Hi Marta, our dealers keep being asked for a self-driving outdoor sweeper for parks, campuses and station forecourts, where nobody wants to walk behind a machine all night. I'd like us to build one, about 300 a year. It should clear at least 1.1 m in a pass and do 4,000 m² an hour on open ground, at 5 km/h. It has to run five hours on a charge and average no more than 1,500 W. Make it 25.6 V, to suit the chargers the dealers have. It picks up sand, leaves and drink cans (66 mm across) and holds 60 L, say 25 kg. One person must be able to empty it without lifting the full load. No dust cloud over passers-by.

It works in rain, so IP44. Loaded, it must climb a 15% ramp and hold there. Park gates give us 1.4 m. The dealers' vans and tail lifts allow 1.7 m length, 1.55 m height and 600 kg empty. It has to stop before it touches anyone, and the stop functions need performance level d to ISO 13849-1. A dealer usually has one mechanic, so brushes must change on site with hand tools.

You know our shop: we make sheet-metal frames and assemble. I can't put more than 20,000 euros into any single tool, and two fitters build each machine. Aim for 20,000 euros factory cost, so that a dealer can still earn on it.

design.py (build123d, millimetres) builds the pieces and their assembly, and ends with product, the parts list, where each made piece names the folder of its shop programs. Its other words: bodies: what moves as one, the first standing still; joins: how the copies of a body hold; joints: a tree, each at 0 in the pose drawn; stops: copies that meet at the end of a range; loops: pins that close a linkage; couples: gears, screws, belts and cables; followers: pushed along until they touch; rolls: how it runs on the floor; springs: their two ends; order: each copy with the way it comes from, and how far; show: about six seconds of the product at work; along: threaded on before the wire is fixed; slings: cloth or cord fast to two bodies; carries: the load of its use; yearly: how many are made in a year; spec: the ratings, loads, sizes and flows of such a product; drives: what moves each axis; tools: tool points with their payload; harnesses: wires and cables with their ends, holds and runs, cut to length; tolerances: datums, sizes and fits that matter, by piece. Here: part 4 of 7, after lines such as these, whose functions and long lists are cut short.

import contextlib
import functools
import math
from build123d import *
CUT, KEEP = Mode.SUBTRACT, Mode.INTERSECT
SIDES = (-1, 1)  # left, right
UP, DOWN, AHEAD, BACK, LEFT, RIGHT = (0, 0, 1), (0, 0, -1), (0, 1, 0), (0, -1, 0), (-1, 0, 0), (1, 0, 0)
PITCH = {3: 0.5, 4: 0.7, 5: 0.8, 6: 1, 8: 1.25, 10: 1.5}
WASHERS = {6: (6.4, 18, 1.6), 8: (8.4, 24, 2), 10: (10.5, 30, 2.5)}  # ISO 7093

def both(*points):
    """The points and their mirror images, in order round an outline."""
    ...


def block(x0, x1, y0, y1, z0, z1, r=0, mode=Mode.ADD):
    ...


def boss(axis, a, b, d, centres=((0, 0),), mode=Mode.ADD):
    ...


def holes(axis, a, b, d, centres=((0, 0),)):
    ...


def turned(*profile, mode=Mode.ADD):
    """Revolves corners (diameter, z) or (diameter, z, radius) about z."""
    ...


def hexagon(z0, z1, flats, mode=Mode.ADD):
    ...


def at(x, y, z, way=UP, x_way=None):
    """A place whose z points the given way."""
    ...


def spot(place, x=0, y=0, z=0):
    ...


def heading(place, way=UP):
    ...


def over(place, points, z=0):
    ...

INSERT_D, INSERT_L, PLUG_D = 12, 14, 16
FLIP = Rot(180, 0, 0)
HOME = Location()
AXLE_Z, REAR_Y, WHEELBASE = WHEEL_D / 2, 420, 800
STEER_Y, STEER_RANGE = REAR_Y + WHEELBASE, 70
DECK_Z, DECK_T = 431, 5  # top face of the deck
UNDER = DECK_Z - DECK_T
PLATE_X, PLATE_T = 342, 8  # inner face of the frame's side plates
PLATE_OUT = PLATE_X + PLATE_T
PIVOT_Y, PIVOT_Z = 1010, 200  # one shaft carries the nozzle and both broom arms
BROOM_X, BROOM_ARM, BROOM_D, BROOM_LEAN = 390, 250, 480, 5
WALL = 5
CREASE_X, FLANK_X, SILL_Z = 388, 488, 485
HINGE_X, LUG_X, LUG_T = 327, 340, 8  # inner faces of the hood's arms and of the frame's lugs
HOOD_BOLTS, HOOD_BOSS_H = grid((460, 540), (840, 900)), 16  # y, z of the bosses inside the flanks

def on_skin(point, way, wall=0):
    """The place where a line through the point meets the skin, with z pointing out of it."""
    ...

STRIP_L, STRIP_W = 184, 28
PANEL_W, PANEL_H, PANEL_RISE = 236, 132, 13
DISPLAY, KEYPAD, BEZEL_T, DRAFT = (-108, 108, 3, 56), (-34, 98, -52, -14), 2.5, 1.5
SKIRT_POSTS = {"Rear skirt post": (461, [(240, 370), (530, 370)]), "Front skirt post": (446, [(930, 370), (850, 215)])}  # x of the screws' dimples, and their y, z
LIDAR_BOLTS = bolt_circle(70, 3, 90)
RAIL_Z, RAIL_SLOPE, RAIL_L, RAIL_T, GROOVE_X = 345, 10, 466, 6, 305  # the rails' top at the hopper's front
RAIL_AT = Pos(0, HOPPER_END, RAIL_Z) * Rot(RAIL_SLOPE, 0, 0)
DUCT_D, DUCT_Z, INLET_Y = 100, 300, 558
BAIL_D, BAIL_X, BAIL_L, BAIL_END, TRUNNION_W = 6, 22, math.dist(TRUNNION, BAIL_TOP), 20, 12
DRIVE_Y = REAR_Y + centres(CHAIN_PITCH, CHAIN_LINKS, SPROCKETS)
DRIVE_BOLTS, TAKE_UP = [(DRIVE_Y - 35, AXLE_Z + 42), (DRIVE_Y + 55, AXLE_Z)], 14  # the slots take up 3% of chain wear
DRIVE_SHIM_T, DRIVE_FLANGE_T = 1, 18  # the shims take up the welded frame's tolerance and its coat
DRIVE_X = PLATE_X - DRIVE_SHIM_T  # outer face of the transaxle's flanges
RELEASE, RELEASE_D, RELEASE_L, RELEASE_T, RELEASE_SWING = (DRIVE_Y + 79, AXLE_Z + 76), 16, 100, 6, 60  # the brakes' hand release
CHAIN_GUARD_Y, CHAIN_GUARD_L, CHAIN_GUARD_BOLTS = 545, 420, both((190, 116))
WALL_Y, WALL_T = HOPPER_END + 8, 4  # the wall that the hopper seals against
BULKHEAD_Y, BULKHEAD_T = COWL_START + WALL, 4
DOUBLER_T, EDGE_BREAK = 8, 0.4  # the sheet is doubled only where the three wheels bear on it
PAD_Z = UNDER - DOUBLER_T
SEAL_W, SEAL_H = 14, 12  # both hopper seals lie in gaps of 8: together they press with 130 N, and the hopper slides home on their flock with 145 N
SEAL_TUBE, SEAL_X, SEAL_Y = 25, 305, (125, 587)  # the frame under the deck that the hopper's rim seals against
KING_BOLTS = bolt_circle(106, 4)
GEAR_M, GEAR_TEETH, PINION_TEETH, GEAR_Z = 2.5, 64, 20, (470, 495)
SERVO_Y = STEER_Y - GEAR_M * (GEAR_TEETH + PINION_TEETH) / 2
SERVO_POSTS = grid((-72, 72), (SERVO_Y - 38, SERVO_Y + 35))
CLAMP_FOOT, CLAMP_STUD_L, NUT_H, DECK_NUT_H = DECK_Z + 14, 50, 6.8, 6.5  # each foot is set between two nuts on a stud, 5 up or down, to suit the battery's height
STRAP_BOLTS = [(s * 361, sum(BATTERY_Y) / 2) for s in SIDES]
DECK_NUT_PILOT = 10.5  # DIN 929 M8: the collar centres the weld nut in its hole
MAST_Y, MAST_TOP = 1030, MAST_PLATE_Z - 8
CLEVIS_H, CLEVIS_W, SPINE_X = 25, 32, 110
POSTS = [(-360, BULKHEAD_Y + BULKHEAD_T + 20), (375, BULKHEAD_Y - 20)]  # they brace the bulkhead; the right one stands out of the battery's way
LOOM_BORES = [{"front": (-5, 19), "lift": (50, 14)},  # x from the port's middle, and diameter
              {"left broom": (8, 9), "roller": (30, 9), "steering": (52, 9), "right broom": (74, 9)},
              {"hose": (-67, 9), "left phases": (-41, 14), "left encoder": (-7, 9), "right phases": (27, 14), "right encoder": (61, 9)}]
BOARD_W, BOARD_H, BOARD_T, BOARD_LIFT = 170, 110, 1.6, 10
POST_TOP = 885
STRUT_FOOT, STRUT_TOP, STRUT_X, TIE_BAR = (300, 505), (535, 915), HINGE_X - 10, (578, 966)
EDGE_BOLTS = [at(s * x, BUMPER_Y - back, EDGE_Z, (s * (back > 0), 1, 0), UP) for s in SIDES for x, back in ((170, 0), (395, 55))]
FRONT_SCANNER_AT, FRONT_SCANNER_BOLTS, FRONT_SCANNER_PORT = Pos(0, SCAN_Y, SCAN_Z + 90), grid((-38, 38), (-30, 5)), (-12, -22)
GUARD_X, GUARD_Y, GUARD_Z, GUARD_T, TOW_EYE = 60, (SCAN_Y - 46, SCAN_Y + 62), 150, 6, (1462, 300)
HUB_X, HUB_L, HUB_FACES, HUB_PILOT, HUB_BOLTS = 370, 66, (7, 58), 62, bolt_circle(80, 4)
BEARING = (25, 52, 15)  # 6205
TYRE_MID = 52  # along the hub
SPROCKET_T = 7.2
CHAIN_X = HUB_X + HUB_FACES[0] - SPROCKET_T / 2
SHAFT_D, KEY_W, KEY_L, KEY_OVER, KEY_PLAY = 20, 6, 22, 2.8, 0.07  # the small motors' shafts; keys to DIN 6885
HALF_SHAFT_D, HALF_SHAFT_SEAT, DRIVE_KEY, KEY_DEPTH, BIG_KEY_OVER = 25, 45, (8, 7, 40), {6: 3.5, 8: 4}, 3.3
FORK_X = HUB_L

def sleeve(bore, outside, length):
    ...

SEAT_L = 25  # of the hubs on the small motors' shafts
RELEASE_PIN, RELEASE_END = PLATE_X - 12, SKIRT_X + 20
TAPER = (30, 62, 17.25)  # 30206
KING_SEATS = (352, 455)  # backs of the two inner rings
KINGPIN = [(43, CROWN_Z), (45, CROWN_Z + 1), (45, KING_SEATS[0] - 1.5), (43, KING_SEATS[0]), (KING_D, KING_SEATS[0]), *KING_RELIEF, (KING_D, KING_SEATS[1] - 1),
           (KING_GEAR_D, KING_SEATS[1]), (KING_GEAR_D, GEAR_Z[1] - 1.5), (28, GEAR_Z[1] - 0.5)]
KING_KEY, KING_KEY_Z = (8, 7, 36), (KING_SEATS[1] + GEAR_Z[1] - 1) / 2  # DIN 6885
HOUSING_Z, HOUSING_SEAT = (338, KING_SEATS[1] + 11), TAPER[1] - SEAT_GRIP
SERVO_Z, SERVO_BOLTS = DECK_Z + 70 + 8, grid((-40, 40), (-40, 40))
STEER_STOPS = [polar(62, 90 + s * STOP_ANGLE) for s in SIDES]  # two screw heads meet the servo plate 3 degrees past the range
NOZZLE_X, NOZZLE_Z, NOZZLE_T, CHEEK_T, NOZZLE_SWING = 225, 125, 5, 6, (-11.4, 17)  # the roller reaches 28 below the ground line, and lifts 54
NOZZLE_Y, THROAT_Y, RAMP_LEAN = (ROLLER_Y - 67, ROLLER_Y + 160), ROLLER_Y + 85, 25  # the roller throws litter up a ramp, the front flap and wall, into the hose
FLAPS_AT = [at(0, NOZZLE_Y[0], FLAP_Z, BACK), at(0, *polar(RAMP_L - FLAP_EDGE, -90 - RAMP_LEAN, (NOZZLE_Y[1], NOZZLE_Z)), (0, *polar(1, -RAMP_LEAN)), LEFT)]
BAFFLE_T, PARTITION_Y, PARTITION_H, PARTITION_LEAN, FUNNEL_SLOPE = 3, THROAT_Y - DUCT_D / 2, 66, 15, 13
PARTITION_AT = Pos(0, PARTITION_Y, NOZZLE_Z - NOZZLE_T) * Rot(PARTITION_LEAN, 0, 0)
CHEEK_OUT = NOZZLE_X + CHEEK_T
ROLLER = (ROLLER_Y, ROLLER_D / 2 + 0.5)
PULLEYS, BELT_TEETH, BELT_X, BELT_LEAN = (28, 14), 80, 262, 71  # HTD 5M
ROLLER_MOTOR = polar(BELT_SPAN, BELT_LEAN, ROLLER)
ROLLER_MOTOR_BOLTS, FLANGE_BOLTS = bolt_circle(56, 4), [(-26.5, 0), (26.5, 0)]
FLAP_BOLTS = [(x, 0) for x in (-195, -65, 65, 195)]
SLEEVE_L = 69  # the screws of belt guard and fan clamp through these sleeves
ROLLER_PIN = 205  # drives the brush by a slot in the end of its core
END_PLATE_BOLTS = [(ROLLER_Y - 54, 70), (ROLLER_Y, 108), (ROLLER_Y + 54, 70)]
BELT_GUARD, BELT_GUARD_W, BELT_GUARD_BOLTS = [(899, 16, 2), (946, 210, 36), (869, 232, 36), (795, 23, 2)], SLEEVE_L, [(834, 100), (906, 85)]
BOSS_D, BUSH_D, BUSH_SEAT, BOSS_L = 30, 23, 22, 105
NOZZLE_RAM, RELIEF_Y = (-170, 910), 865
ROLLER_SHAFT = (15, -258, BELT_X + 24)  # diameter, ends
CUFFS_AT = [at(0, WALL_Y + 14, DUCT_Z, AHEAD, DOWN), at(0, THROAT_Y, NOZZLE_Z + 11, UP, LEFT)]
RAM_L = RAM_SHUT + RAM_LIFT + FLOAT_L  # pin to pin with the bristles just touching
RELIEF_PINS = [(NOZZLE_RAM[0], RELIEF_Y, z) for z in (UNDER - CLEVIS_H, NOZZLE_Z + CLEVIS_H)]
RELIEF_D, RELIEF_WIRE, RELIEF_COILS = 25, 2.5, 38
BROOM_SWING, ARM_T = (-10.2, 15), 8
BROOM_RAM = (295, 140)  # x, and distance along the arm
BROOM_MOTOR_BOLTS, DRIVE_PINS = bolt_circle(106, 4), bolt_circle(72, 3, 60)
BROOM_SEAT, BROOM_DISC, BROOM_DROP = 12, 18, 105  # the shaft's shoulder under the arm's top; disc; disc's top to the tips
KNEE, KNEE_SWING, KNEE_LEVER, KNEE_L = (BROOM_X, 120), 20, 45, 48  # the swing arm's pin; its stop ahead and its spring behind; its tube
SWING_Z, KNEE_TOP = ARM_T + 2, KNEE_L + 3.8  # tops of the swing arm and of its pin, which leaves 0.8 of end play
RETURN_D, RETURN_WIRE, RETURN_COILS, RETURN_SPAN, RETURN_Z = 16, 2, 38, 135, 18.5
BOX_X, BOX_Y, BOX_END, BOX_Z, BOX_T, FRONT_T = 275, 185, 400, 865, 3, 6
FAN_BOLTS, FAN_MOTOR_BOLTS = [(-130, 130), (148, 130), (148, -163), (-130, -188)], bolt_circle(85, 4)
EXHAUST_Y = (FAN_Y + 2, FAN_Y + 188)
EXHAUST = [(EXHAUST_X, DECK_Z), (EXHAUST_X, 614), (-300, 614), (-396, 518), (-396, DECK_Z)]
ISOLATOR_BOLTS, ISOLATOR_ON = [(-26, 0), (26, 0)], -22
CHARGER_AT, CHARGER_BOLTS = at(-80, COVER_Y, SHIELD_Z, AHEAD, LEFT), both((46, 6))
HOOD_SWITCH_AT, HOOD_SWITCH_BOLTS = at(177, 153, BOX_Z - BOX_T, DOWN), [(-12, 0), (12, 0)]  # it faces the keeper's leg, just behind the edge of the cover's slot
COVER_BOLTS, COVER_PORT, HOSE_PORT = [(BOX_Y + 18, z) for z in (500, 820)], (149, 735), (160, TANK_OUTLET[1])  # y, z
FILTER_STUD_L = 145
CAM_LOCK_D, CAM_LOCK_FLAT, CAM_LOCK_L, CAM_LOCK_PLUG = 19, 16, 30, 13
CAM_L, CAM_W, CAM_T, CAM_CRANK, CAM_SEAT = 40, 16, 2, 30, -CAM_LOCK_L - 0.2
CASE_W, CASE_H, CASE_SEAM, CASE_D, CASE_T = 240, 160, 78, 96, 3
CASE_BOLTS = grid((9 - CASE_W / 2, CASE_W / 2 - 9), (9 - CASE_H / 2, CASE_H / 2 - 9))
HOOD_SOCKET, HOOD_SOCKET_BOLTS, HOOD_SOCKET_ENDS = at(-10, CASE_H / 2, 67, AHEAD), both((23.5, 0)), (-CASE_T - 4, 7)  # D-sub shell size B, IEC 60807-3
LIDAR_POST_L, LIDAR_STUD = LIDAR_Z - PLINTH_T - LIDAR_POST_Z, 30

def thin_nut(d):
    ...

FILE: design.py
def make_sonar_nut():
    return thin_nut(18)


def make_sealing_washer():
    return sleeve(22, 28, 3)


def make_sonar():
    with BuildPart() as sonar:
        turned((0, -20), (17, -20), (18, -18), (18, 0), (22, 0), (20, 2.5), (0, 2.5))
    return sonar.part


def make_light_strip():
    with BuildPart() as strip:
        block(-STRIP_W / 2, STRIP_W / 2, -STRIP_L / 2, STRIP_L / 2, -18, 2, STRIP_W / 2)
        fillet(strip.edges().group_by(Axis.Z)[-1], 2)
    return strip.part


def panel_insert(x0, x1, y0, y1):
    block(x0, x1, y0, y1, PANEL_RISE - 8, PANEL_RISE + 0.5, 11.6)
    block(x0 + 6, x1 - 6, y0 + 6, y1 - 6, PANEL_RISE - 8, PANEL_RISE - 7, 6, CUT)  # the rim carries the tape


def make_display():
    with BuildPart() as display:
        panel_insert(*DISPLAY)
    return display.part


def make_keypad():
    with BuildPart() as keypad:
        panel_insert(*KEYPAD)
        for x in (20, 41, 62, 83):
            block(x - 8, x + 8, -44, -22, PANEL_RISE, PANEL_RISE + 3, 4)
        boss("Z", PANEL_RISE, PANEL_RISE + 3, 11, [(-18, -33)])
    return keypad.part


def make_key_switch():
    with BuildPart() as switch:
        turned((0, -22), (19, -22), (19, -16), (22, -16), (22, 0), (40, 0), (36, 8), (0, 8))
        block(-4, 4, -16, 16, 8, 24, 3)
    return switch.part


# ---------------------------------------------------------------- standard fasteners
def shank(d, length):
    return (d, 0), (d, 0.6 - length), (d - 1.2, -length), (0, -length)


def make_cap_screw(d, length):
    head, key = {3: (5.5, 2.5), 5: (8.5, 4), 6: (10, 5), 8: (13, 6), 10: (16, 8)}[d]
    with BuildPart() as screw:
        turned((0, d), (0.9 * head, d), (head, 0.9 * d), (head, 0), *shank(d, length))
        hexagon(0.45 * d, d, key, CUT)
    return screw.part


def make_button_screw(d, length):
    head, key = {3: (5.7, 2), 5: (9.5, 3), 6: (10.5, 4), 8: (14, 5)}[d]
    with BuildPart() as screw:
        turned((0, 0.55 * d), (0.5 * head, 0.55 * d), (0.9 * head, 0.22 * d), (head, 0.08 * d), (head, 0), *shank(d, length))
        hexagon(0.2 * d, d, key, CUT)
    return screw.part


def make_tapping_screw(d, length):
    with BuildPart() as screw:
        turned((0, 0.8 * d), (1.3 * d, 0.8 * d), (1.9 * d, 0.45 * d), (1.9 * d, 0), (d, 0), (d, 0.8 * d - length), (1, -length), (0, -length))
        block(-2.4, 2.4, -0.5, 0.5, 0.4 * d, d, mode=CUT)
        block(-0.5, 0.5, -2.4, 2.4, 0.4 * d, d, mode=CUT)
    return screw.part


def make_set_screw(d, length):
    with BuildPart() as screw:
        turned((0, 0), *shank(d, length))
        hexagon(-d / 2, 0, d / 2, CUT)
    return screw.part


def nylon_nut(d, flats, body, height):
    with BuildPart() as nut:
        hexagon(0, body, flats)
        boss("Z", body, height, flats - 1)
        holes("Z", 0, height, d)
    return nut.part


def make_lock_nut():
    return nylon_nut(6, 10, 5.2, 7)


def make_shaker_nut():
    return nylon_nut(5, 8, 4.7, 6.2)


def make_washer(d):
    return sleeve(*WASHERS[d])


def make_threaded_insert():
    """Its face is wider than the hole that it is screwed against, so the screw clamps metal on metal; its knurl, 12.6 across, is left off"""
    with BuildPart() as insert:
        turned((6, 0), (INSERT_D, 0), (INSERT_D, 1 - INSERT_L), (INSERT_D - 2, -INSERT_L), (0, -INSERT_L), (0, -12.5), (6, -12.5))
    return insert.part


def plain_nut(d, flats, height):
    with BuildPart() as nut:
        hexagon(0, height, flats)
        holes("Z", 0, height, d)
    return nut.part


def make_weld_nut():
    return plain_nut(6, 11, 5)


def make_deck_weld_nut():
    with BuildPart() as nut:
        hexagon(0, DECK_NUT_H, 14)
        boss("Z", -0.9, 0, DECK_NUT_PILOT)
        holes("Z", -0.9, DECK_NUT_H, 8)
    return nut.part


def make_bail_nut():
    return plain_nut(6, 10, 5.2)

def make_weld_plug():
    """A polyethylene plug round a closed insert, for faces that lie along the mould's pull."""
    with BuildPart() as plug:
        turned((6, 0), (PLUG_D, 0), (PLUG_D, -WALL - 1), (PLUG_D - 3, -15), (0, -15), (0, -12.5), (6, -12.5))
    return plug.part


# ================================================================ the parts list
PIECES = {}
S235, C45, ALU, PE = "mild steel S235", "steel C45", "aluminium 5052-H32", "HDPE"
GREY, DARK, BLACK, POWDER, ZINC, YELLOW = "#6a6e76 plastic", "#4c4f56 plastic", "#202226 plastic", "#25272b paint", "zinc steel", "#e6c412 plastic"


def made(material, finish, *names):
    for name in names:
        PIECES[name] = {"folder": name.lower().replace(" ", "_"), "material": material, "finish": finish}


def bought(sold_as, *parts):
    """One unit as it is sold; each of its parts is (name, material, finish, grams, threads...)."""
    for name, material, finish, grams, *threads in parts:
        PIECES[name] = {"bought": sold_as, "material": material, "finish": finish, "grams": grams, **({"threads": threads} if threads else {})}


def thread(d, start, end, male=False, pitch=None):
    return {"male": male, "d": d, "pitch": pitch or PITCH[d], "from": list(start), "to": list(end)}


def threads(d, z0, z1, places=((0, 0),), male=False, pitch=None):
    return [thread(d, (x, y, z0), (x, y, z1), male, pitch) for x, y in places]


made(PE, GREY, "Hood", "Cowl", "Battery door", "Nose", "Tower", "Head", "Spray tank")  # a UV-stabilised grade
made(PE, DARK, "Left fender", "Right fender", "Left skirt", "Right skirt")
made(PE, BLACK, "Hopper")
made("aluminium A356", POWDER, "Inner grab handle", "Outer grab handle")
made("ASA", "#82868d plastic", "Panel bezel")
made("ASA", DARK, "Lidar plinth")
made("PC", "#f0d018 plastic", "Beacon lens")
made(S235, POWDER, "Duct wall", "Hose spigot", "Seal side tube", "Seal cross tube", "Spine tube", "Hopper rail", "Latch keeper", "Bulkhead post", "Hinge lug",
     "Strut lug", "Mast", "Mast plate", "Clevis", *SKIRT_POSTS, "Battery tray", "Bumper", "Filter box", "Filter box front", "Filter shelf", "Filter box rim", "Filter lid", "Fork crown", "Fork leg",
     "Nozzle housing", "Left nozzle cheek", "Right nozzle cheek", "Roller end plate", "Belt guard", "Belt guard lid", "Chain guard", "Rain gutter",
     "Nozzle pivot tube", "Broom pivot tube", "Broom arm", "Swing arm", "Swing tube", "Fan scroll", "Fan plate", "Exhaust duct", "Exhaust duct wall", "Exhaust duct end", "Hood arm", "Hood stub", "Hood pad",
     "Left castor bracket", "Right castor bracket", "Battery bearer", "Scanner bracket", "Switch cover", "Lock plate", "Belt guard floor",
     "Nozzle partition", "Funnel plate", "Scanner guard", "Scanner skid", "Gutter end")
made("stainless steel 304", POWDER, "Gutter spout")
made(S235, "#c01c28 paint", "Brake release tube", "Brake release lever")
made("structural steel S355", POWDER, "Deck", "Side plate", "Bulkhead", "Steering pad", "Axle doubler", "Stub axle", "Kingpin", "Hopper handle")
made(S235, ZINC, "Servo plate", "Kingpin washer", "Flap strip", "Shaker plate", "Battery clamp", "Hood tie bar", "Bearing spacer", "Axle collar", "Handle backing", "Latch backing",
     "Door strap", "Filter clamp", "Hood keeper")
made(C45, ZINC, "Wheel hub", "Front axle", "Steering housing", "Broom hub")
made(C45, "blackened steel", "Steering gear", "Steering pinion")
made("stainless steel 304", "stainless steel", "Pivot shaft", "Roller shaft", "Bag basket", "Float sleeve", "Swing pin")
made(ALU, "aluminium", "Impeller disc", "Impeller shroud", "Impeller vane")
made("aluminium 6061-T6", "aluminium", "Impeller hub")
made("foam", "black rubber", "Lid gasket", "Plinth gasket", "Exhaust gasket")
made("rubber EPDM", "black rubber", "Nozzle flap", "Litter flap", "Clamp pad")
made("PET", "white plastic", "Battery mat")
made("FR4", "green plastic", "Vehicle board")
made(S235, ZINC, "Hopper stiffener")

SHAFT_END = threads(8, SEAT_L - 0.5, SEAT_L - 20)
bought("twin transaxle gear motor 24 V, each side 750 W 3000 rpm brushless, gearbox 17:1, 37 N m, with encoder and spring brake 5 N m, hand release with detent and switch, IP54",
       ("Brake release shaft", "steel", ZINC, 590),
       ("Transaxle", "aluminium", "aluminium", 31000, *[thread(10, (s * DRIVE_X, y, z), (s * (DRIVE_X - DRIVE_FLANGE_T), y, z)) for s in SIDES for y, z in DRIVE_BOLTS]),
       ("Half shaft", "steel", "steel", 650, *threads(10, HALF_SHAFT_SEAT - 0.5, HALF_SHAFT_SEAT - 20)))
bought("slotted laminated shim 30 x 45 x 2, slot 11, stainless, peeled to fit", ("Transaxle shim", "stainless steel", "stainless steel", 9))
bought("solid rubber wheel 300 x 60 on a steel rim, 4 holes on 80, 400 kg", ("Wheel rim", "steel", "dark grey paint", 3000), ("Tyre", "rubber NR", "black rubber", 3300))
bought("plate sprocket 08B-1, 30 teeth, bored 62, 4 holes on 80", ("Wheel sprocket", "steel", "steel", 430))
bought("hubbed chain wheel for 08B-1, 15 teeth, hub 44 x 45, bored 25 and keyed", ("Drive sprocket", C45, "steel", 440))
bought("roller chain 08B-1, simplex, 64 pitches", ("Chain", "steel", "grey steel", 570))
bought("sealed ball bearing 6205-2RS, 25 x 52 x 15", ("Wheel bearing inner ring", "bearing steel 100Cr6", "ground steel", 62), ("Wheel bearing outer ring", "bearing steel 100Cr6", "ground steel", 66))
bought("taper roller bearing 30206, 30 x 62 x 17.25", ("Kingpin bearing outer ring", "bearing steel 100Cr6", "ground steel", 76), ("Kingpin bearing inner ring", "bearing steel 100Cr6", "ground steel", 154))
bought("laminated shim 11 x 26 x 1, peeled to fit", ("Kingpin shim", "steel", "steel", 2))
bought("shaft seal 45 x 62 x 7, NBR", ("Kingpin seal", "rubber NBR", "black rubber", 16))
bought("servo gear motor 24 V 150 W, planetary gearbox 64:1, 25 N m, with absolute encoder, CAN driver and 120R terminator, IP65", ("Steering servo", "aluminium", "black paint", 4780), ("Steering servo shaft", "steel", "steel", 220, *SHAFT_END))
bought("brushless gear motor 24 V 110 W, planetary gearbox 25:1, 100 rpm, 9 N m, IP65, with rain cap", ("Broom motor", "aluminium", "black paint", 4200), ("Broom motor shaft", "steel", "steel", 210, *SHAFT_END))
bought("brushless motor 24 V 100 W, 2600 rpm, 0.37 N m, IP65", ("Roller motor", "aluminium", "black paint", 2100, *threads(5, 0, -14, ROLLER_MOTOR_BOLTS)), ("Roller motor shaft", "steel", "steel", 55))
bought("brushless suction motor 24 V 560 W, 4000 rpm, 1.3 N m, IP54", ("Fan motor", "aluminium", "black paint", 5200, *threads(6, 0, -14, FAN_MOTOR_BOLTS)), ("Fan motor shaft", "steel", "steel", 220, *SHAFT_END))
bought("electric linear actuator 24 V, 1500 N, 8 mm/s, stroke 50, self-locking, with end switches and potentiometer, IP65", ("Lift actuator", "aluminium", "aluminium", 850), ("Lift actuator rod", "stainless steel", "chrome", 250))
bought("gas spring with eyes 8/18, stroke 250, length 585, 200 N", ("Gas spring tube", "steel", "black paint", 190), ("Gas spring rod", "steel", "chrome", 130))
bought("oval flanged bearing unit KFL002, shaft 15, sealed", ("Roller bearing housing", "zinc", ZINC, 70), ("Roller bearing insert", "bearing steel 100Cr6", "steel", 35, thread(4, (0, -12, 16.5), (0, -7.5, 16.5))))
bought("timing pulley HTD 5M, 28 teeth, 15 mm belt, bore 15", ("Roller pulley", "aluminium", "aluminium", 85, thread(4, (0, -13, 16), (0, -7.5, 16))))
bought("timing pulley HTD 5M, 14 teeth, 15 mm belt, bore 10", ("Motor pulley", "aluminium", "aluminium", 24, thread(4, (0, -10.5, 16), (0, -5, 16))))
bought("timing belt HTD 5M, 15 wide, endless, 400 long, 80 teeth", ("Roller belt", "rubber CR", "black rubber", 25))
bought("roller brush 90 x 440, nylon tufts in six V rows, bore 15", ("Roller brush", "PA6", BLACK, 800))
bought("side broom 480, polypropylene bristles on a disc with three drive holes", ("Broom disc", "PP", DARK, 800), ("Broom bristles", "PP", YELLOW, 900))
bought("suction duct 100 bore, coated fabric on a wire helix", ("Litter hose", "fabric", "#3a3c40 plastic", 150))
bought("screw-on hose cuff 100", ("Hose cuff", "rubber EPDM", "black rubber", 65))
PIECES["Litter hose"]["flexible"] = True
bought("worm-drive hose clip 90 to 110, stainless", ("Hose clip", "stainless steel", "stainless steel", 35))
bought("dust bag 60 L, polyester felt, with a rubber collar 100, four rim hooks, zipped top and lifting loops", ("Dust bag", "felt", "white fabric", 480))
bought("pleated polyester panel filter 508 x 184 x 120, 3 micron, with gasket", ("Panel filter", "PP", "white plastic", 3200))
bought("vibration motor 24 V 30 W, 3000 rpm, 100 N, sealed, with suppression", ("Filter shaker", "aluminium", "blue paint", 1100))
bought("rubber vibration mount 20 x 20, M6 female at both ends", ("Shaker mount plate", "steel", ZINC, 6, *threads(6, 0, 6)), ("Shaker mount rubber", "rubber NR", "black rubber", 5))
bought("diaphragm pump 24 V 20 W, 4 bar, may run dry, with pressure switch and suppression", ("Spray pump", "PP", BLACK, 600))
bought("push-in tee 6 with mounting foot", ("Hose tee", "PBT-GF30", BLACK, 12))
bought("deflector spray jet M10, orifice 0.3, with strainer, anti-drip valve and push-in fitting 6", ("Spray jet", "stainless steel", "stainless steel", 18, *threads(10, 0, -14, male=True)))
bought("spin-weld tank outlet with push-in fitting 6", ("Tank outlet", PE, BLACK, 4))
bought("spin-weld polyethylene pipe stub 100, with hose bead", ("Hopper inlet", PE, BLACK, 48))
bought("vented bung 22 with wing grip", ("Filler cap", "TPE", YELLOW, 22))
bought("pull-action toggle latch with trunnion, zinc plated, 3 kN", ("Latch base", "steel", ZINC, 300), ("Latch lever", "steel", ZINC, 200), ("Latch trunnion", "steel", ZINC, 45), ("Latch grip", "PVC", YELLOW, 40))
bought("square U-bolt M6, 44 between centres, 117 long, zinc plated", ("Latch bail", "steel", ZINC, 58, *threads(BAIL_D, 25, -BAIL_END, both((BAIL_X, 0)), male=True)))
bought("ribbed plug for tube 22 x 2", ("Handle plug", "TPE", BLACK, 3))
bought("ribbed plug for square tube 40 x 3", ("Post plug", "TPE", BLACK, 11))
bought("ribbed plug for round tube 16 x 2", ("Release tube plug", "TPE", BLACK, 1))
bought("EPDM drain hose 11 x 16, 640 long", ("Drain hose", "rubber EPDM", "black rubber", 80))
bought("nylon wheel 50 x 19, bore 8", ("Hopper wheel", "PA6", BLACK, 35))
bought("lithium iron phosphate battery 25.6 V 400 Ah with protection board, thermistors, handles and lifting eye", ("Battery", "steel", "#2f4a78 paint", 95000))
bought("two-channel brushless traction controller 24 V, 2 x 60 A peak, supply limited to 37 A, with brake outputs, encoder loop-through, two-channel safe torque off, logic supply that precharges it, CAN, IP65", ("Traction controller", "aluminium", "aluminium", 1400))
bought("four-channel sensorless brushless controller 24 V, 30 A and 3 x 10 A, with a 10 A auxiliary output, fused, two-channel safe torque off, logic supply that precharges it, CAN, IP65", ("Brush controller", "aluminium", "aluminium", 1400))
bought("fanless navigation computer 24 V 45 W with inertial sensor and three powered Ethernet ports, IP65", ("Navigation computer", "aluminium", "black paint", 2200))
bought("twin dc contactor 24 V 150 A, two contacts in series, with mirror contacts and coil suppressors", ("Contactor", "PBT-GF30", BLACK, 850))
bought("fuse holder with 90 A strip fuse", ("Main fuse", "PBT-GF30", BLACK, 120))
bought("fuse holder with 10 A strip fuse", ("Control fuse", "PBT-GF30", BLACK, 80))
bought("twin-stud junction block 150 A", ("Minus block", "PBT-GF30", BLACK, 110))
bought("charging connector 24 V 120 A, panel mount, touch proof, with pilot contact and sprung flap, IP54",
       ("Charging socket", "PBT-GF30", BLACK, 200, *threads(5, 0, -8, CHARGER_BOLTS)), ("Charging flap", "PBT-GF30", BLACK, 35))
bought("safety controller 24 V 3 W, PL d, with test pulses, inputs for stops, edge, scanner and guard switch, speed and direction monitor for two encoders, five safe outputs and four field-select outputs, IP65", ("Safety controller", "PBT-GF30", YELLOW, 350))
bought("polycarbonate enclosure base 240 x 160 x 78, IP65, with cut-outs", ("Board box", "PC", "grey plastic", 390, *threads(5, CASE_SEAM, CASE_SEAM - 14, CASE_BOLTS)))
bought("polycarbonate enclosure lid 240 x 160 x 18, with gasket and split entries", ("Board box lid", "PC", "grey plastic", 185))
bought("battery isolator switch 24 V 200 A", ("Isolator", "PA6-GF30", BLACK, 180, *threads(5, -BOX_T, -BOX_T - 8, ISOLATOR_BOLTS)), ("Isolator lever", "PA6", "#c01c40 plastic", 20))
bought("16-line lidar, 24 V 12 W, Ethernet, IP67, with sun cap", ("Lidar base", "aluminium", "black paint", 500, *threads(6, 0, 11, LIDAR_BOLTS)), ("Lidar window", "PC", "#101114 plastic", 250), ("Lidar cap", "aluminium", "aluminium", 150))
bought("planar laser scanner 24 V 4 W, Ethernet, IP67", ("Corner scanner", "aluminium", "black paint", 330), ("Scanner window", "PC", "#101114 plastic", 60), ("Scanner cap", "aluminium", "aluminium", 110))
bought("outdoor safety laser scanner 24 V 5 W, PL d, range 4 m, with two safe outputs, a warning field and four field sets on two complementary input pairs, IP65",
       ("Front scanner", "aluminium", "yellow paint", 950, *threads(6, 0, -12, FRONT_SCANNER_BOLTS)), ("Front scanner window", "PC", "#101114 plastic", 200))
bought("inductive safety switch 24 V, flush, range 8, assured 6.4, with two safe outputs, IP67", ("Hood switch", "PBT-GF30", YELLOW, 45, *threads(5, 0, 9, HOOD_SWITCH_BOLTS)))
bought("panel feed-through M12, 8 poles, pin for pin, M22 stem, IP67", ("Cover socket", "brass", "chrome", 40, *threads(22, 0, -15, male=True, pitch=1.5)))
bought("panel feed-through D-sub 25, pin for pin, with gasketed flange and jack posts, IP67", ("Hood socket", "zinc", "chrome", 45, *threads(3, 0, 6, HOOD_SOCKET_BOLTS)))
bought("keyed cam lock 19 x 30, quarter turn", ("Cam lock barrel", "zinc", "chrome", 29, *threads(CAM_LOCK_D, 0, -CAM_LOCK_L, male=True, pitch=1)),
       ("Cam lock plug", "zinc", "chrome", 27, *threads(6, CAM_SEAT - CAM_T + 0.2, CAM_SEAT + 10)))
bought("tongue for a cam lock, 40 long, cranked 30", ("Cam lock tongue", "steel", ZINC, 18))
bought("panel nut M19 x 1", ("Cam lock nut", "steel", ZINC, 3, *threads(CAM_LOCK_D, -2 * BOX_T, -2 * BOX_T - 3, pitch=1)))
bought("depth camera, USB, IP65", ("Depth camera", "aluminium", "black paint", 180))
bought("LED signal lamp 30, 24 V 3 W, M22 stem", ("Beacon", "PC", "white plastic", 35, *threads(22, 0, -14, male=True, pitch=1.5)))
bought("LED headlamp 24 V 6 W, M22 stem", ("Headlamp", "PC", "white plastic", 70, *threads(22, 0, -14, male=True, pitch=1.5)))
bought("emergency stop button 22 mm, twist release, 2 NC", ("Stop button", "PA6", "grey plastic", 45, *threads(22, 0, -16, male=True, pitch=1.5)), ("Stop button head", "PA6", "#c8283c plastic", 14))
bought("rubber washer 22 x 28 x 3", ("Sealing washer", "rubber EPDM", "black rubber", 1))
bought("panel nut M22 x 1.5", ("Panel nut", "PA6", BLACK, 4, *threads(22, 0, 6, pitch=1.5)))
bought("ultrasonic sensor M18, 24 V, IP67", ("Sonar", "PBT-GF30", "#c8cacc plastic", 15, *threads(18, 0, -18, male=True, pitch=1)))
bought("panel nut M18 x 1", ("Sonar nut", "PA6", BLACK, 2, *threads(18, 0, 6, pitch=1)))
bought("LED marker strip 24 V 3 W, 184 x 28, IP67", ("Light strip", "PC", "white plastic", 80))
bought("bar display 216 x 53, 24 V 3 W, CAN with 120R terminator, with keypad input, IP65", ("Display", "glass", "#0e1820 plastic", 180))
bought("four-key keypad with lamp, 24 V, IP67", ("Keypad", "PC", "#979ba2 plastic", 70))
bought("key switch 22 mm with cap, 24 V", ("Key switch", "zinc", "dark grey paint", 60, *threads(22, 0, -16, male=True, pitch=1.5)))
bought("safety edge 940 long, rubber on an aluminium rail, bent to order, 8k2", ("Safety edge", "aluminium", "black rubber", 1600, *[thread(6, spot(bolt), spot(bolt, z=14)) for bolt in EDGE_BOLTS]))
bought("flanged polymer bush 20 x 23 x 21.5", ("Pivot bush", "acetal (POM)", BLACK, 4))
bought("flanged polymer bush 12 x 14 x 9", ("Hinge bush", "acetal (POM)", BLACK, 1))
bought("clevis pin 8 x 36 with groove, hardened and zinc plated", ("Clevis pin", "steel", ZINC, 18))
bought("grooved pin ISO 8743 8 x 26, centre grooved, stainless", ("Float pin", "stainless steel", "stainless steel", 10))
bought(f"extension spring {RELIEF_WIRE} x {RELIEF_D} x 135, {RELIEF_COILS} coils, 0.8 N/mm, initial tension 21 N, full loops, stainless", ("Relief spring", "stainless spring steel 301", "stainless steel", 110))
bought(f"extension spring {RETURN_WIRE} x {RETURN_D} x 100, {RETURN_COILS} coils, 1.35 N/mm, initial tension 15 N, full loops, stainless", ("Return spring", "stainless spring steel 301", "stainless steel", 44))
bought("parallel key DIN 6885 A 6 x 6 x 22", ("Shaft key", C45, "steel", 6))
bought("parallel key DIN 6885 A 8 x 7 x 36", ("Kingpin key", C45, "steel", 15))
bought("parallel key DIN 6885 A 8 x 7 x 40", ("Drive key", C45, "steel", 17))
bought(f"spacer sleeve 6.4 x 10 x {SLEEVE_L}, plain steel", ("Spacer sleeve", "steel", POWDER, 25))
bought("spacer sleeve 8.4 x 20 x 70", ("Servo spacer", "steel", ZINC, 140))
bought("spacer sleeve 6.4 x 10 x 8", ("Stop sleeve", "steel", ZINC, 3))
bought("spacer sleeve 8.4 x 14 x 17, stainless", ("Post sleeve", "stainless steel", "stainless steel", 13))
bought("rubber washer 14 x 24 x 5", ("Post washer", "rubber EPDM", "black rubber", 2))
bought("polymer thrust washer 12.2 x 20 x 3", ("Hinge shim", "acetal (POM)", BLACK, 1))
bought("shoulder screw ISO 7379 8 x 20, M6, with nylon patch", ("Shoulder screw", "stainless steel", "stainless steel", 15, *threads(6, 0, -11, male=True)))
bought("shoulder screw ISO 7379 12 x 16, M10, with nylon patch", ("Hinge screw", "stainless steel", "stainless steel", 40, *threads(10, 0, -16, male=True)))
bought("hexagon standoff M3 x 10, male and female", ("Board standoff", "brass", "brass", 2, *threads(3, 0, -8, male=True), *threads(3, BOARD_LIFT, BOARD_LIFT - 7.2)))
bought(f"hexagon standoff M8 x {LIDAR_POST_L}, 17 across flats, male and female, with nylon patch", ("Lidar post", "stainless steel", "stainless steel", 270, *threads(8, 0, -LIDAR_STUD, male=True), *threads(8, LIDAR_POST_L, LIDAR_POST_L - 19.2)))
bought("closed knurled insert M6, 12 x 14, for polyethylene", ("Threaded insert", "stainless steel", "stainless steel", 9, *threads(6, 0, -12.5)))
bought("hexagon weld nut DIN 929 M8", ("Deck weld nut", "steel", POWDER, 6, *threads(8, 0, DECK_NUT_H)))
bought("hexagon weld nut DIN 929 M6", ("Weld nut", "steel", POWDER, 3, *threads(6, 0, 5)))
bought("spin-weld plug 16 for polyethylene with closed M6 insert", ("Weld plug", PE, BLACK, 5, *threads(6, 0, -12.5)))
bought("endless closed-cell EPDM foam band 30 x 6", ("Tower seal", "foam", "black rubber", 25))
for name, length, grams in (("Hopper seal", 2200, 75), ("Duct seal", 390, 13)):
    bought(f"hollow D seal {SEAL_W} x {SEAL_H}, EPDM sponge, flocked, self-adhesive, 5 N per 100 mm at 4 mm, joined to a ring of {length}", (name, "foam", "black rubber", grams))
bought("spin-weld boss for polyethylene with M6 insert", ("Hood boss", PE, BLACK, 11, *threads(6, HOOD_BOSS_H, 3)))
bought("push-in rubber buffer 16 x 3", ("Hood buffer", "rubber EPDM", "black rubber", 1))
bought("rubber blanking plug 14, head 20", ("Flank plug", "rubber EPDM", "black rubber", 2))
bought("weld-on cable tie mount 30 x 20", ("Tie bridge", "steel", POWDER, 12))
bought("spin-weld cable tie saddle for polyethylene", ("Tie saddle", PE, BLACK, 2))
bought("rubber grommet 12 x 18, wall 6", ("Cable grommet", "rubber EPDM", "black rubber", 2))
bought("rubber grommet 7 x 14, wall 3", ("Hose grommet", "rubber EPDM", "black rubber", 2))
DECK_GROMMETS = ["Left deck grommet", "Middle deck grommet", "Right deck grommet"]
for name, bores in zip(DECK_GROMMETS, LOOM_BORES):
    bought(f"split rubber grommet 170 x 34, wall 5, for {len(bores)} cables", (name, "rubber EPDM", "black rubber", 80))
bought("split rubber grommet 13 x 34, wall 5", ("Small deck grommet", "rubber EPDM", "black rubber", 12))
bought("split rubber grommet 19 x 34, wall 5", ("Front deck grommet", "rubber EPDM", "black rubber", 10))
bought("rubber grommet 42 x 50, wall 3", ("Cover grommet", "rubber EPDM", "black rubber", 6))
bought("rubber grommet 42 x 50, wall 4", ("Battery grommet", "rubber EPDM", "black rubber", 9))
PIECES.update({name: {"bought": sold_as, "finish": "stainless steel"} for name, sold_as in {"Pin clip": "DIN6799 6", "Lock nut": "ISO7040 M6", "Shaker nut": "ISO7040 M5",
               "Wing nut": "DIN315 M6", "Filter stud": f"ROD M6x{FILTER_STUD_L}", "Clamp stud": f"ROD M8x{CLAMP_STUD_L}", "Setting nut": "ISO4032 M8", "Bail nut": "ISO4032 M6", "Clamp nut": "ISO7040 M8"}.items()})
bought("spring pin ISO 8752 8 x 20, stainless", ("Drive pin", "stainless steel", "stainless steel", 5))
bought("spring pin ISO 8752 4 x 36, stainless", ("Roller pin", "stainless steel", "stainless steel", 2))
bought("spring pin ISO 8752 4 x 16, stainless", ("Brake release pin", "stainless steel", "stainless steel", 1))
for d, (_, outside, thick) in WASHERS.items():
    bought(f"large washer ISO 7093 M{d}", (f"Washer M{d}", "steel", ZINC, round(outside ** 2 * thick / 185, 1)))

# ================================================================ assembly: each copy's place, body, joins and step
AT, BODIES, JOINS, ORDER = {}, {"frame": []}, [], []
OPEN_STEPS, OPEN_BODIES = [ORDER], ["frame"]


def copy_of(name, place):
    AT.setdefault(name, []).append(place)
    copy = f"{name}-{len(AT[name])}"
    BODIES.setdefault(OPEN_BODIES[-1], []).append(copy)
    return copy


def step(copies, way, travel=0):
    """way: a direction, a list of moves from the place outward, or how it is formed in place."""
    OPEN_STEPS[-1].append({"put": copies, **({"in_place": way} if isinstance(way, str) else {"from": list(way), "travel": travel} if travel else {"path": way})})


def swung(pivot, axis, angle):
    """Ends the last step with a turn into place."""
    OPEN_STEPS[-1][-1]["turn"] = {"at": list(pivot), "axis": list(axis), "angle": angle}


def join(how, copy, *others):
    JOINS.extend([copy, other, how] for other in others)


def put(name, place=HOME, way=None, travel=60, **joins):
    """One copy, which comes in along its own z unless another way is given; weld=..., press=... name what it is joined to."""
    copy = copy_of(name, place)
    step([copy], way or heading(place), 0 if isinstance(way, list) and not isinstance(way[0], (int, float)) else travel)
    for how, others in joins.items():
        join(how, copy, *([others] if isinstance(others, str) else others))
    return copy


@contextlib.contextmanager
def body(name):
    OPEN_BODIES.append(name)
    yield
    OPEN_BODIES.pop()


@contextlib.contextmanager
def bench(name, way, travel=0):
    """What is built aside, and then goes in as one."""
    OPEN_STEPS.append([])
    yield
    steps = OPEN_STEPS.pop()
    OPEN_STEPS[-1].append({"group": name, "steps": steps})
    step(["@" + name], way, travel)


def unit(way, travel, *parts):
    """The parts (name, place) or (name, place, body) of one bought unit."""
    copies = []
    for name, place, *carrier in parts:
        with body(carrier[0] if carrier else OPEN_BODIES[-1]):
            copies.append(copy_of(name, place))
    step(copies, way, travel)
    return copies


def several(name, places, travel, then=None):
    """Copies that come in along their z, those of one direction in one step; then: further moves, for one after the other."""
    if then is not None:
        return [put(name, place, [[travel * v for v in heading(place)], *then]) for place in places]
    copies, ways = [copy_of(name, place) for place in places], [tuple(heading(place)) for place in places]
    for way in dict.fromkeys(ways):
        step([copy for copy, own in zip(copies, ways) if own == way], way, travel)
    return copies


def screws(kind, d, length, places, washer=False, then=None):
    """Cap and set screws are fitted with thread lock; button screws come with a nylon patch, and take only 2 N m on plastics, foam and thin sheet."""
    name = f"{kind} screw {'M' * (kind != 'Tapping')}{d}x{length}" + {"Button": ", nylon patch", "Tapping": ""}.get(kind, ", thread lock")
    PIECES[name] = {"bought": {"Cap": "ISO4762 M", "Button": "ISO7380 M", "Set": "ISO4026 M", "Tapping": "TAPPING "}[kind] + f"{d}x{length}", "finish": "zinc flake" if kind == "Button" else ZINC}
    if washer:
        several(f"Washer M{d}", places, 10, then)
        places = [place * Pos(0, 0, WASHERS[d][2]) for place in places]
    return several(name, places, length + 2, then)


def inserts(shell, places):
    for insert in several("Threaded insert", places, 20):
        join("press", insert, shell)


def keyed(name, seat):
    """A hub on a motor's shaft, with its key."""
    put("Shaft key", seat * Pos(SHAFT_D / 2 - KEY_DEPTH[KEY_W], 0, SEAT_L / 2), heading(seat, RIGHT), 10)
    return put(name, seat, travel=30) if name else None


def end_screw(seat):
    screws("Cap", 8, 16, [seat * Pos(0, 0, SEAT_L)], washer=True)


SIDE_NAMES = {-1: "left", 1: "right"}
ARM_AT = Pos(0, PIVOT_Y, PIVOT_Z) * Rot(-BROOM_LEAN, 0, 0) * Pos(0, 0, -BOSS_D / 2)


def ram_pins(foot):
    """An actuator's upper pin, under the deck, and its lower one."""
    x, y, z = foot
    return (x, y - math.sqrt(max(RAM_L ** 2 - (UNDER - CLEVIS_H - z) ** 2, 0)), UNDER - CLEVIS_H), foot


RAMS = {"nozzle": ram_pins((*NOZZLE_RAM, NOZZLE_Z + CLEVIS_H)),
        **{f"{side} broom arm": ram_pins(tuple((ARM_AT * Pos(s * BROOM_RAM[0], BROOM_RAM[1], CLEVIS_H)).position)) for s, side in SIDE_NAMES.items()}}


def tie_on(host, u, v, along):
    """A tie bridge's place on the frame; the cable lies along its x."""
    return {"bulkhead": ("Bulkhead-1", u, BULKHEAD_Y, v, BACK), "deck": ("Deck-1", u, v, DECK_Z, UP), "under": ("Deck-1", u, v, UNDER, DOWN),
            "spine": (f"Spine tube-{1 + (u > 0)}", u, v, UNDER - 60, DOWN), "mast": ("Mast-1", u, MAST_Y, v, (u, 0, 0)), "box": ("Filter box-1", BOX_X, u, v, RIGHT),
            "duct end": ("Exhaust duct end-2", u, EXHAUST_Y[1] + 2, v, AHEAD), "duct": ("Exhaust duct-1", u, v, EXHAUST[3][1] + u - EXHAUST[3][0], (-1, 0, 1))}[host] + (along,)


TIES = {}  # name: the copy, and its place
BRIDGES = {
    "f1": tie_on("bulkhead", -172, 680, DOWN), "f2": tie_on("bulkhead", -240, 490, DOWN), "f3": tie_on("under", -250, 810, AHEAD), "f4": tie_on("deck", -210, 1110, AHEAD),
    "f5": tie_on("mast", -40, 690, UP), "f6": tie_on("mast", -40, 960, UP), "f7": tie_on("deck", -190, 1290, AHEAD), "f8": tie_on("deck", 0, 1345, RIGHT),
    "l1": tie_on("bulkhead", -140, 680, DOWN), "l2": tie_on("bulkhead", -185, 490, DOWN), "l3": tie_on("under", -212, 750, AHEAD), "l4": tie_on("spine", -SPINE_X, 820, RIGHT), "l5": tie_on("spine", SPINE_X, 820, RIGHT),
    "r1": tie_on("bulkhead", -105, 680, DOWN), "r2": tie_on("bulkhead", -125, 520, DOWN), "r3": tie_on("deck", -170, 585, RIGHT), "r4": tie_on("deck", 20, 545, RIGHT), "r5": tie_on("deck", 240, 545, RIGHT),
    "r6": tie_on("duct end", -320, 470, LEFT), "left 1": tie_on("duct", -378, 520, BACK), "right 1": tie_on("deck", 368, 430, BACK),
    **{f"{side} 2": tie_on("deck", s * 368, 290, BACK) for s, side in SIDE_NAMES.items()},
    "k1": tie_on("bulkhead", 46, 765, DOWN), "k2": tie_on("bulkhead", 150, 695, RIGHT),
    "b1": tie_on("box", 380, 770, BACK), "b2": tie_on("box", 380, 725, BACK), "b3": tie_on("box", 265, 760, BACK), "b4": tie_on("box", 265, 720, BACK), "b5": tie_on("box", 385, 590, UP),
    "b6": tie_on("box", 265, 660, BACK),
    "m1": tie_on("under", 40, 780, AHEAD), "m2": tie_on("under", 20, 870, AHEAD), "m3": tie_on("mast", 40, 690, UP),
    **{f"{side} spine": tie_on("spine", s * SPINE_X, 1060, (s, 0, 0)) for s, side in SIDE_NAMES.items()},
    "w0": tie_on("box", 360, HOSE_PORT[1], AHEAD), "w1": tie_on("under", 180, 758, AHEAD), "w2": tie_on("under", 200, 1050, AHEAD),
    "w3": tie_on("spine", SPINE_X, 1345, LEFT), "w4": tie_on("spine", -SPINE_X, 1345, LEFT)}
SADDLES = {name: on_skin(point, way, WALL) * FLIP * Rot(0, 0, 90) for name, point, way in (("roof", (60, 470, 1090), UP), ("left roof", (-155, 320, 1060), UP), ("right roof", (155, 320, 1060), UP))}
SADDLES.update({f"{side} eave": on_skin((s * 436, 360, 1000), UP, WALL) * FLIP * Pos(0, 0, 0.2) * Rot(0, 0, 90 - 90 * s) for s, side in SIDE_NAMES.items()})
SADDLES.update({f"{side} flank": at(s * (FLANK_X - WALL), 200, 820, (-s, 0, 0), DOWN) for s, side in SIDE_NAMES.items()})


def fit_cuff(place, spigot):
    with bench(f"cuff on {spigot}", heading(place), 60):
        put("Hose clip", place * Pos(0, 0, 16), heading(place, DOWN), clamp=put("Hose cuff", place, press=spigot))


def weld_frame():
    """MIG fillet welds in a jig; the frame is powder coated as one."""
    deck = put("Deck")
    for y in (SEAL_Y[0] - SEAL_TUBE / 2, SEAL_Y[1] + SEAL_TUBE / 2):
        put("Seal cross tube", Pos(0, y), DOWN, weld=deck)
    put("Latch keeper", way=BACK, weld="Seal cross tube-1")
    for s in SIDES:
        put("Seal side tube", Pos(s * (SEAL_X + SEAL_TUBE / 2), 0), DOWN, weld=deck)
    wall = put("Duct wall", way=DOWN, weld=deck)
    put("Hose spigot", at(0, WALL_Y, DUCT_Z, AHEAD), weld=wall)
    for top, _ in [*RAMS.values(), RELIEF_PINS]:
        put("Clevis", at(*top[:2], UNDER, DOWN, AHEAD), weld=deck)
    for s in SIDES:
        out = (s, 0, 0)
        put("Spine tube", Pos(s * SPINE_X, 0), DOWN, 400, weld=[deck, wall])
        plate = put("Side plate", Pos(s * (PLATE_X + PLATE_T / 2), 0), out, weld=[deck, wall])
        put("Hopper rail", RAIL_AT * Pos(0, 0, -RAIL_T / 2) * Rot(0, 90 - 90 * s, 0), DOWN, 300, weld=plate)
        doubler = put("Axle doubler", Pos(s * (PLATE_X - DOUBLER_T / 2), REAR_Y, AXLE_Z), DOWN, 200, weld=plate)
        put("Stub axle", at(s * HUB_X, REAR_Y, AXLE_Z, out), weld=[plate, doubler])
        for name, (_, places) in SKIRT_POSTS.items():
            for y, z in places:
                put(name, at(s * PLATE_OUT, y, z, out), travel=100, weld=plate)
    put("Steering pad", way=DOWN, travel=80, weld=[deck, "Spine tube-1", "Spine tube-2"])
    for nut in several("Deck weld nut", under_deck(STRAP_BOLTS), 30):
        join("weld", nut, deck)
    bumper = put("Bumper", way=DOWN, weld=deck)
    guards = [put("Scanner guard", Pos(s * (GUARD_X + GUARD_T / 2), 0), DOWN, 100, weld=[deck, bumper]) for s in SIDES]
    put("Scanner bracket", FRONT_SCANNER_AT, AHEAD, 130, weld=guards)
    put("Scanner skid", way=DOWN, weld=guards)
    bulkhead = put("Bulkhead", weld=deck)
    for s, post in zip(SIDES, POSTS):
        put("Bulkhead post", Pos(*post), (0, -s, 0), weld=[deck, bulkhead])
        put("Hinge lug", Pos(s * (LUG_X + LUG_T / 2), 0), AHEAD, weld=bulkhead)
        put("Strut lug", Pos(s * (STRUT_X - 10 - LUG_T / 2), 0), weld=deck)
    put("Battery tray", travel=700, weld=[put("Battery bearer", Pos(s * 200, 0), weld=deck) for s in SIDES])
    box = put("Filter box", weld=deck)
    shelf = put("Filter shelf", travel=400, weld=box)
    for nut in several("Weld nut", [at(s * (BOX_X - BOX_T), y, z, (-s, 0, 0)) for s in SIDES for y, z in COVER_BOLTS], 30):
        join("weld", nut, box)
    front = put("Filter box front", way=AHEAD, weld=[deck, box, shelf])
    put("Filter box rim", Pos(0, 0, BOX_Z), weld=[box, front])
    duct_end = put("Exhaust duct end", Pos(0, EXHAUST_Y[0] - 1), LEFT, 200, weld=deck)
    put("Exhaust duct wall", way=LEFT, travel=200, weld=[deck, duct_end])
    put("Exhaust duct end", Pos(0, EXHAUST_Y[1] + 1), LEFT, 200, weld=[deck, put("Exhaust duct", way=LEFT, travel=200, weld=[deck, duct_end])])
    put("Mast plate", weld=put("Mast", weld=deck))
    for name, (host, *place) in BRIDGES.items():
        TIES[name] = put("Tie bridge", at(*place), travel=30, weld=host), at(*place)
    for n, post in enumerate(POSTS, 1):
        put("Post plug", Pos(*post, POST_TOP), travel=30, press=f"Bulkhead post-{n}")
    fit_cuff(CUFFS_AT[0], "Hose spigot-1")
    put("Hopper seal", at(0, 0, UNDER - SEAL_TUBE, DOWN, LEFT), [[0, 0, -30], [0, -600, 0]], glue=["Seal cross tube-1", "Seal cross tube-2", "Seal side tube-1", "Seal side tube-2"])
    put("Duct seal", at(0, WALL_Y, DUCT_Z, BACK), travel=600, glue=wall)


def fit_hub(place, wheel, carrier):
    with body(wheel):
        hub = put("Wheel hub", place)
    for z, way in ((0, DOWN), (HUB_L - BEARING[2], UP)):
        if z:
            with body(carrier):
                put("Bearing spacer", place * Pos(0, 0, BEARING[2]))
        _, ring = unit(heading(place, way), 40, ("Wheel bearing inner ring", place * Pos(0, 0, z), carrier), ("Wheel bearing outer ring", place * Pos(0, 0, z), wheel))
        join("press", ring, hub)


def fit_wheel(place, wheel):
    with body(wheel):
        unit(heading(place), 120, ("Wheel rim", place), ("Tyre", place))
        screws("Cap", 10, 20, over(place, HUB_BOLTS, HUB_FACES[1] + 6))


def fit_traction():
    seats = {s: at(s * (CHAIN_X - SPROCKET_T / 2), DRIVE_Y, AXLE_Z, (s, 0, 0)) for s in SIDES}
    release = at(0, *RELEASE, RIGHT)
    unit(DOWN, 300, ("Transaxle", HOME), ("Brake release shaft", release, "brake release"), *[("Half shaft", seats[s], f"{side} half shaft") for s, side in SIDE_NAMES.items()])
    for s in SIDES:
        screws("Cap", 10, 25, [at(s * PLATE_OUT, y, z, (s, 0, 0)) for y, z in DRIVE_BOLTS], washer=True)  # they stay slack until the chains are tensioned
        for y, z in DRIVE_BOLTS:
            put("Transaxle shim", Pos(s * (DRIVE_X + DRIVE_SHIM_T / 2), y, z), [[0, 0, 45], [0, 140, 0]])
    with body("brake release"):
        with bench("release lever", RIGHT, 180):
            put("Brake release lever", release, BACK, weld=put("Brake release tube", release))
            put("Release tube plug", release * Pos(0, 0, RELEASE_END), travel=20, press="Brake release tube-1")
        put("Brake release pin", release * at(0, RELEASE_D / 2, RELEASE_PIN, BACK), travel=150, press=["Brake release tube-1", "Brake release shaft-1"])
    for s, side in SIDE_NAMES.items():
        out = (s, 0, 0)
        place, chain = at(s * HUB_X, REAR_Y, AXLE_Z, out), at(s * CHAIN_X, REAR_Y, AXLE_Z, out)
        with body(f"{side} half shaft"):
            put("Drive key", seats[s] * Pos(HALF_SHAFT_D / 2 - KEY_DEPTH[DRIVE_KEY[0]], 0, HALF_SHAFT_SEAT / 2), heading(seats[s], RIGHT), 10)
            put("Drive sprocket", seats[s], travel=100)
            screws("Cap", 10, 20, [seats[s] * Pos(0, 0, HALF_SHAFT_SEAT)], washer=True)
        with bench(f"{side} hub", out, 120):
            fit_hub(place, f"{side} wheel", "frame")
            with body(f"{side} wheel"):
                put("Wheel sprocket", chain, (-s, 0, 0))
                screws("Cap", 10, 20, over(chain * FLIP, HUB_BOLTS, SPROCKET_T / 2))
        screws("Cap", 10, 20, [place * Pos(0, 0, HUB_L)], washer=True)
        put("Chain", chain, "wound")  # closed by its connecting link; its plates are drawn as two bands
        put("Chain guard", Pos(s * PLATE_OUT, CHAIN_GUARD_Y) * Rot(0, 0, 90 - 90 * s), DOWN, 80)
        screws("Cap", 6, 12, [at(s * (PLATE_OUT + 2), CHAIN_GUARD_Y + y, z, out) for y, z in CHAIN_GUARD_BOLTS])
        fit_wheel(place, f"{side} wheel")

def fit_steering():
    king, axle = Pos(0, STEER_Y), at(-TYRE_MID, STEER_Y, AXLE_Z, RIGHT)
    with bench("steering head", DOWN, 400):
        housing = put("Steering housing", king)
        for place in (at(0, STEER_Y, KING_SEATS[0] + TAPER[2], DOWN), at(0, STEER_Y, KING_SEATS[1] - TAPER[2])):
            ring, _ = unit(heading(place), 50, ("Kingpin bearing outer ring", place), ("Kingpin bearing inner ring", place, "fork"))
            join("press", ring, housing)
        put("Kingpin seal", king * Pos(0, 0, HOUSING_Z[0] + 2), DOWN, press=housing)
    screws("Cap", 8, 20, over(at(0, STEER_Y, PAD_Z - 12, DOWN), KING_BOLTS))
    with body("fork"):
        with bench("fork", DOWN, 400):
            crown = put("Fork crown", king)
            put("Kingpin", king, weld=crown, press=["Kingpin bearing inner ring-1", "Kingpin bearing inner ring-2"])
            for s in SIDES:
                put("Fork leg", Pos(s * (FORK_X + 5), STEER_Y), DOWN, weld=crown)
            with bench("front wheel", DOWN, 250):
                fit_hub(axle, "front wheel", "fork")
                fit_wheel(axle, "front wheel")
                put("Front axle", axle, travel=120)
                put("Axle collar", axle * Pos(0, 0, TYRE_MID - FORK_X), LEFT)
            screws("Cap", 10, 30, [at(s * (FORK_X + 10), STEER_Y, AXLE_Z, (s, 0, 0)) for s in SIDES], washer=True)
        put("Kingpin key", king * Pos(TAPER[0] / 2 - KEY_DEPTH[KING_KEY[0]], 0, KING_KEY_Z), [[6, 0, 0], [0, 0, 50]])
        with body("frame"):
            put("Kingpin seal", king * Pos(0, 0, HOUSING_Z[1] - 2) * FLIP, UP, press=housing)
        put("Steering gear", king)
        put("Kingpin shim", king * Pos(0, 0, KINGPIN[-1][1]))  # sets the bearings' preload
        put("Kingpin washer", king * Pos(0, 0, GEAR_Z[1]))
        screws("Cap", 10, 20, [king * Pos(0, 0, GEAR_Z[1] + 4)])
        screws("Cap", 10, 20, over(king, STEER_STOPS, GEAR_Z[1]))
    several("Servo spacer", over(HOME, SERVO_POSTS, DECK_Z), 80)
    servo, seat = Pos(0, SERVO_Y, SERVO_Z), at(0, SERVO_Y, GEAR_Z[1], DOWN) * Rot(0, 0, 180 / PINION_TEETH)
    with bench("steering drive", [[0, 0, 80], [0, 400, 0]]):
        put("Servo plate")
        unit(UP, 80, ("Steering servo", servo), ("Steering servo shaft", seat, "pinion"))
        screws("Cap", 8, 16, over(servo, SERVO_BOLTS, 8), then=[])
        with body("pinion"):
            keyed("Steering pinion", seat)
            end_screw(seat)
    screws("Cap", 8, 90, over(HOME, SERVO_POSTS, SERVO_Z))


def fit_bushes(tube, x0, x1):
    for x, way in ((x0, LEFT), (x1, RIGHT)):
        put("Pivot bush", at(x, PIVOT_Y, PIVOT_Z, way), press=tube)


def set_screw(place, shaft_d, z):
    screws("Set", 4, 5, [place * at(0, -shaft_d / 2 - 5, z, BACK)])


def fit_nozzle():
    roller, motor = at(0, *ROLLER, RIGHT), at(NOZZLE_X, *ROLLER_MOTOR, RIGHT)
    with body("nozzle"), bench("nozzle", DOWN, 260):
        housing = put("Nozzle housing")
        spigot = put("Hose spigot", Pos(0, THROAT_Y, NOZZLE_Z - 3), weld=housing)
        for y in (NOZZLE_RAM[1], RELIEF_Y):
            put("Clevis", at(NOZZLE_RAM[0], y, NOZZLE_Z, UP, AHEAD), weld=housing)
        partition = put("Nozzle partition", PARTITION_AT, DOWN, weld=housing)
        funnel = {s: put("Funnel plate", Pos(s * DUCT_D / 2, 0, NOZZLE_Z - NOZZLE_T) * Rot(0, s * FUNNEL_SLOPE, 0) * Pos(0, 0, -BAFFLE_T / 2) * Rot(0, 90 - 90 * s, 0), (s, 0, 0), 200, weld=housing) for s in SIDES}
        cheeks = [put(f"{side.title()} nozzle cheek", Pos(s * (NOZZLE_X + CHEEK_T / 2), 0), (s, 0, 0), weld=[housing, partition, funnel[s]]) for s, side in SIDE_NAMES.items()]
        fit_bushes(put("Nozzle pivot tube", at(-CHEEK_OUT, PIVOT_Y, PIVOT_Z, RIGHT), travel=480, weld=cheeks), -CHEEK_OUT, CHEEK_OUT)
        with body("roller"), bench("roller", DOWN, 100):
            put("Roller pin", roller * at(0, -18, ROLLER_PIN, AHEAD), travel=70, press=put("Roller shaft", roller))
            put("Roller brush", roller, LEFT, 520)
        put("Roller end plate", Pos(-CHEEK_OUT - CHEEK_T / 2, 0), LEFT)
        screws("Cap", 6, 12, [at(-CHEEK_OUT - CHEEK_T, y, z, LEFT) for y, z in END_PLATE_BOLTS])
        for s, x in zip(SIDES, (-CHEEK_OUT - CHEEK_T, CHEEK_OUT)):
            place = at(x, *ROLLER, (s, 0, 0), (0, s, 0))
            unit((s, 0, 0), 70, ("Roller bearing housing", place), ("Roller bearing insert", place, "roller"))
            screws("Cap", 6, 12, over(place, FLANGE_BOLTS, 6))
            with body("roller"):
                set_screw(place, ROLLER_SHAFT[0], 16.5)
        unit([[-61, 0, 0], [0, 0, 120]], 0, ("Roller motor", motor), ("Roller motor shaft", motor, "roller motor"))
        screws("Cap", 5, 16, over(motor, ROLLER_MOTOR_BOLTS, CHEEK_T))
        fit_cuff(CUFFS_AT[1], spigot)
        for name, carrier, centre, d in (("Roller pulley", "roller", ROLLER, ROLLER_SHAFT[0]), ("Motor pulley", "roller motor", ROLLER_MOTOR, 10)):
            with body(carrier):
                put(name, at(BELT_X, *centre, RIGHT))
                set_screw(at(BELT_X, *centre, RIGHT), d, 16)
        put("Roller belt", at(BELT_X, *ROLLER, RIGHT) * Rot(0, 0, BELT_LEAN), "wound")  # it is endless, and goes on together with the pulleys
        with bench("belt guard", RIGHT, 80):
            lid = put("Belt guard lid", Pos(CHEEK_OUT + BELT_GUARD_W, 0), RIGHT, weld=put("Belt guard", Pos(CHEEK_OUT, 0)))
            put("Belt guard floor", Pos(CHEEK_OUT, 0), DOWN, weld=lid)
            for y, z in BELT_GUARD_BOLTS:
                put("Spacer sleeve", at(CHEEK_OUT + BELT_GUARD_W, y, z, LEFT), travel=90, weld=lid)
        screws("Cap", 6, 80, [at(CHEEK_OUT + BELT_GUARD_W + 2, y, z, RIGHT) for y, z in BELT_GUARD_BOLTS], washer=True)
        for name, place in zip(("Nozzle flap", "Litter flap"), FLAPS_AT):
            put(name, place)
            put("Flap strip", place * Pos(0, 0, 3))
            screws("Cap", 5, 12, over(place, FLAP_BOLTS, 6))


def return_pins(s):
    """Where a broom's spring is hooked: on the arm that lifts, and on the one that swings."""
    return [ARM_AT * Pos(s * x, KNEE[1] - KNEE_LEVER) for x in (KNEE[0] - RETURN_SPAN, KNEE[0])]


def fit_swing_arm(s, side, knee):
    motor = ARM_AT * Pos(s * BROOM_X, BROOM_ARM, SWING_Z)
    seat = motor * Pos(0, 0, -SWING_Z - BROOM_SEAT) * FLIP
    with body(f"{side} swing arm"), bench(f"{side} swing arm", heading(knee), 90):
        tube = put("Swing tube", knee * Pos(0, 0, 1.5), weld=put("Swing arm", knee * Pos(0, 0, SWING_Z - ARM_T / 2) * Rot(0, 90 - 90 * s, 0)))
        for place in (Pos(0, 0, 1.5) * FLIP, Pos(0, 0, 1.5 + KNEE_L)):
            put("Pivot bush", knee * place, press=tube)
        unit(heading(motor), 80, ("Broom motor", motor * Rot(0, 0, 90 + 90 * s)), ("Broom motor shaft", seat, f"{side} broom"))
        screws("Cap", 6, 16, over(motor, BROOM_MOTOR_BOLTS, 8), then=[])
        with body(f"{side} broom"):
            hub = keyed("Broom hub", seat)
            for pin in several("Drive pin", over(seat, DRIVE_PINS, 15), 30):
                join("press", pin, hub)
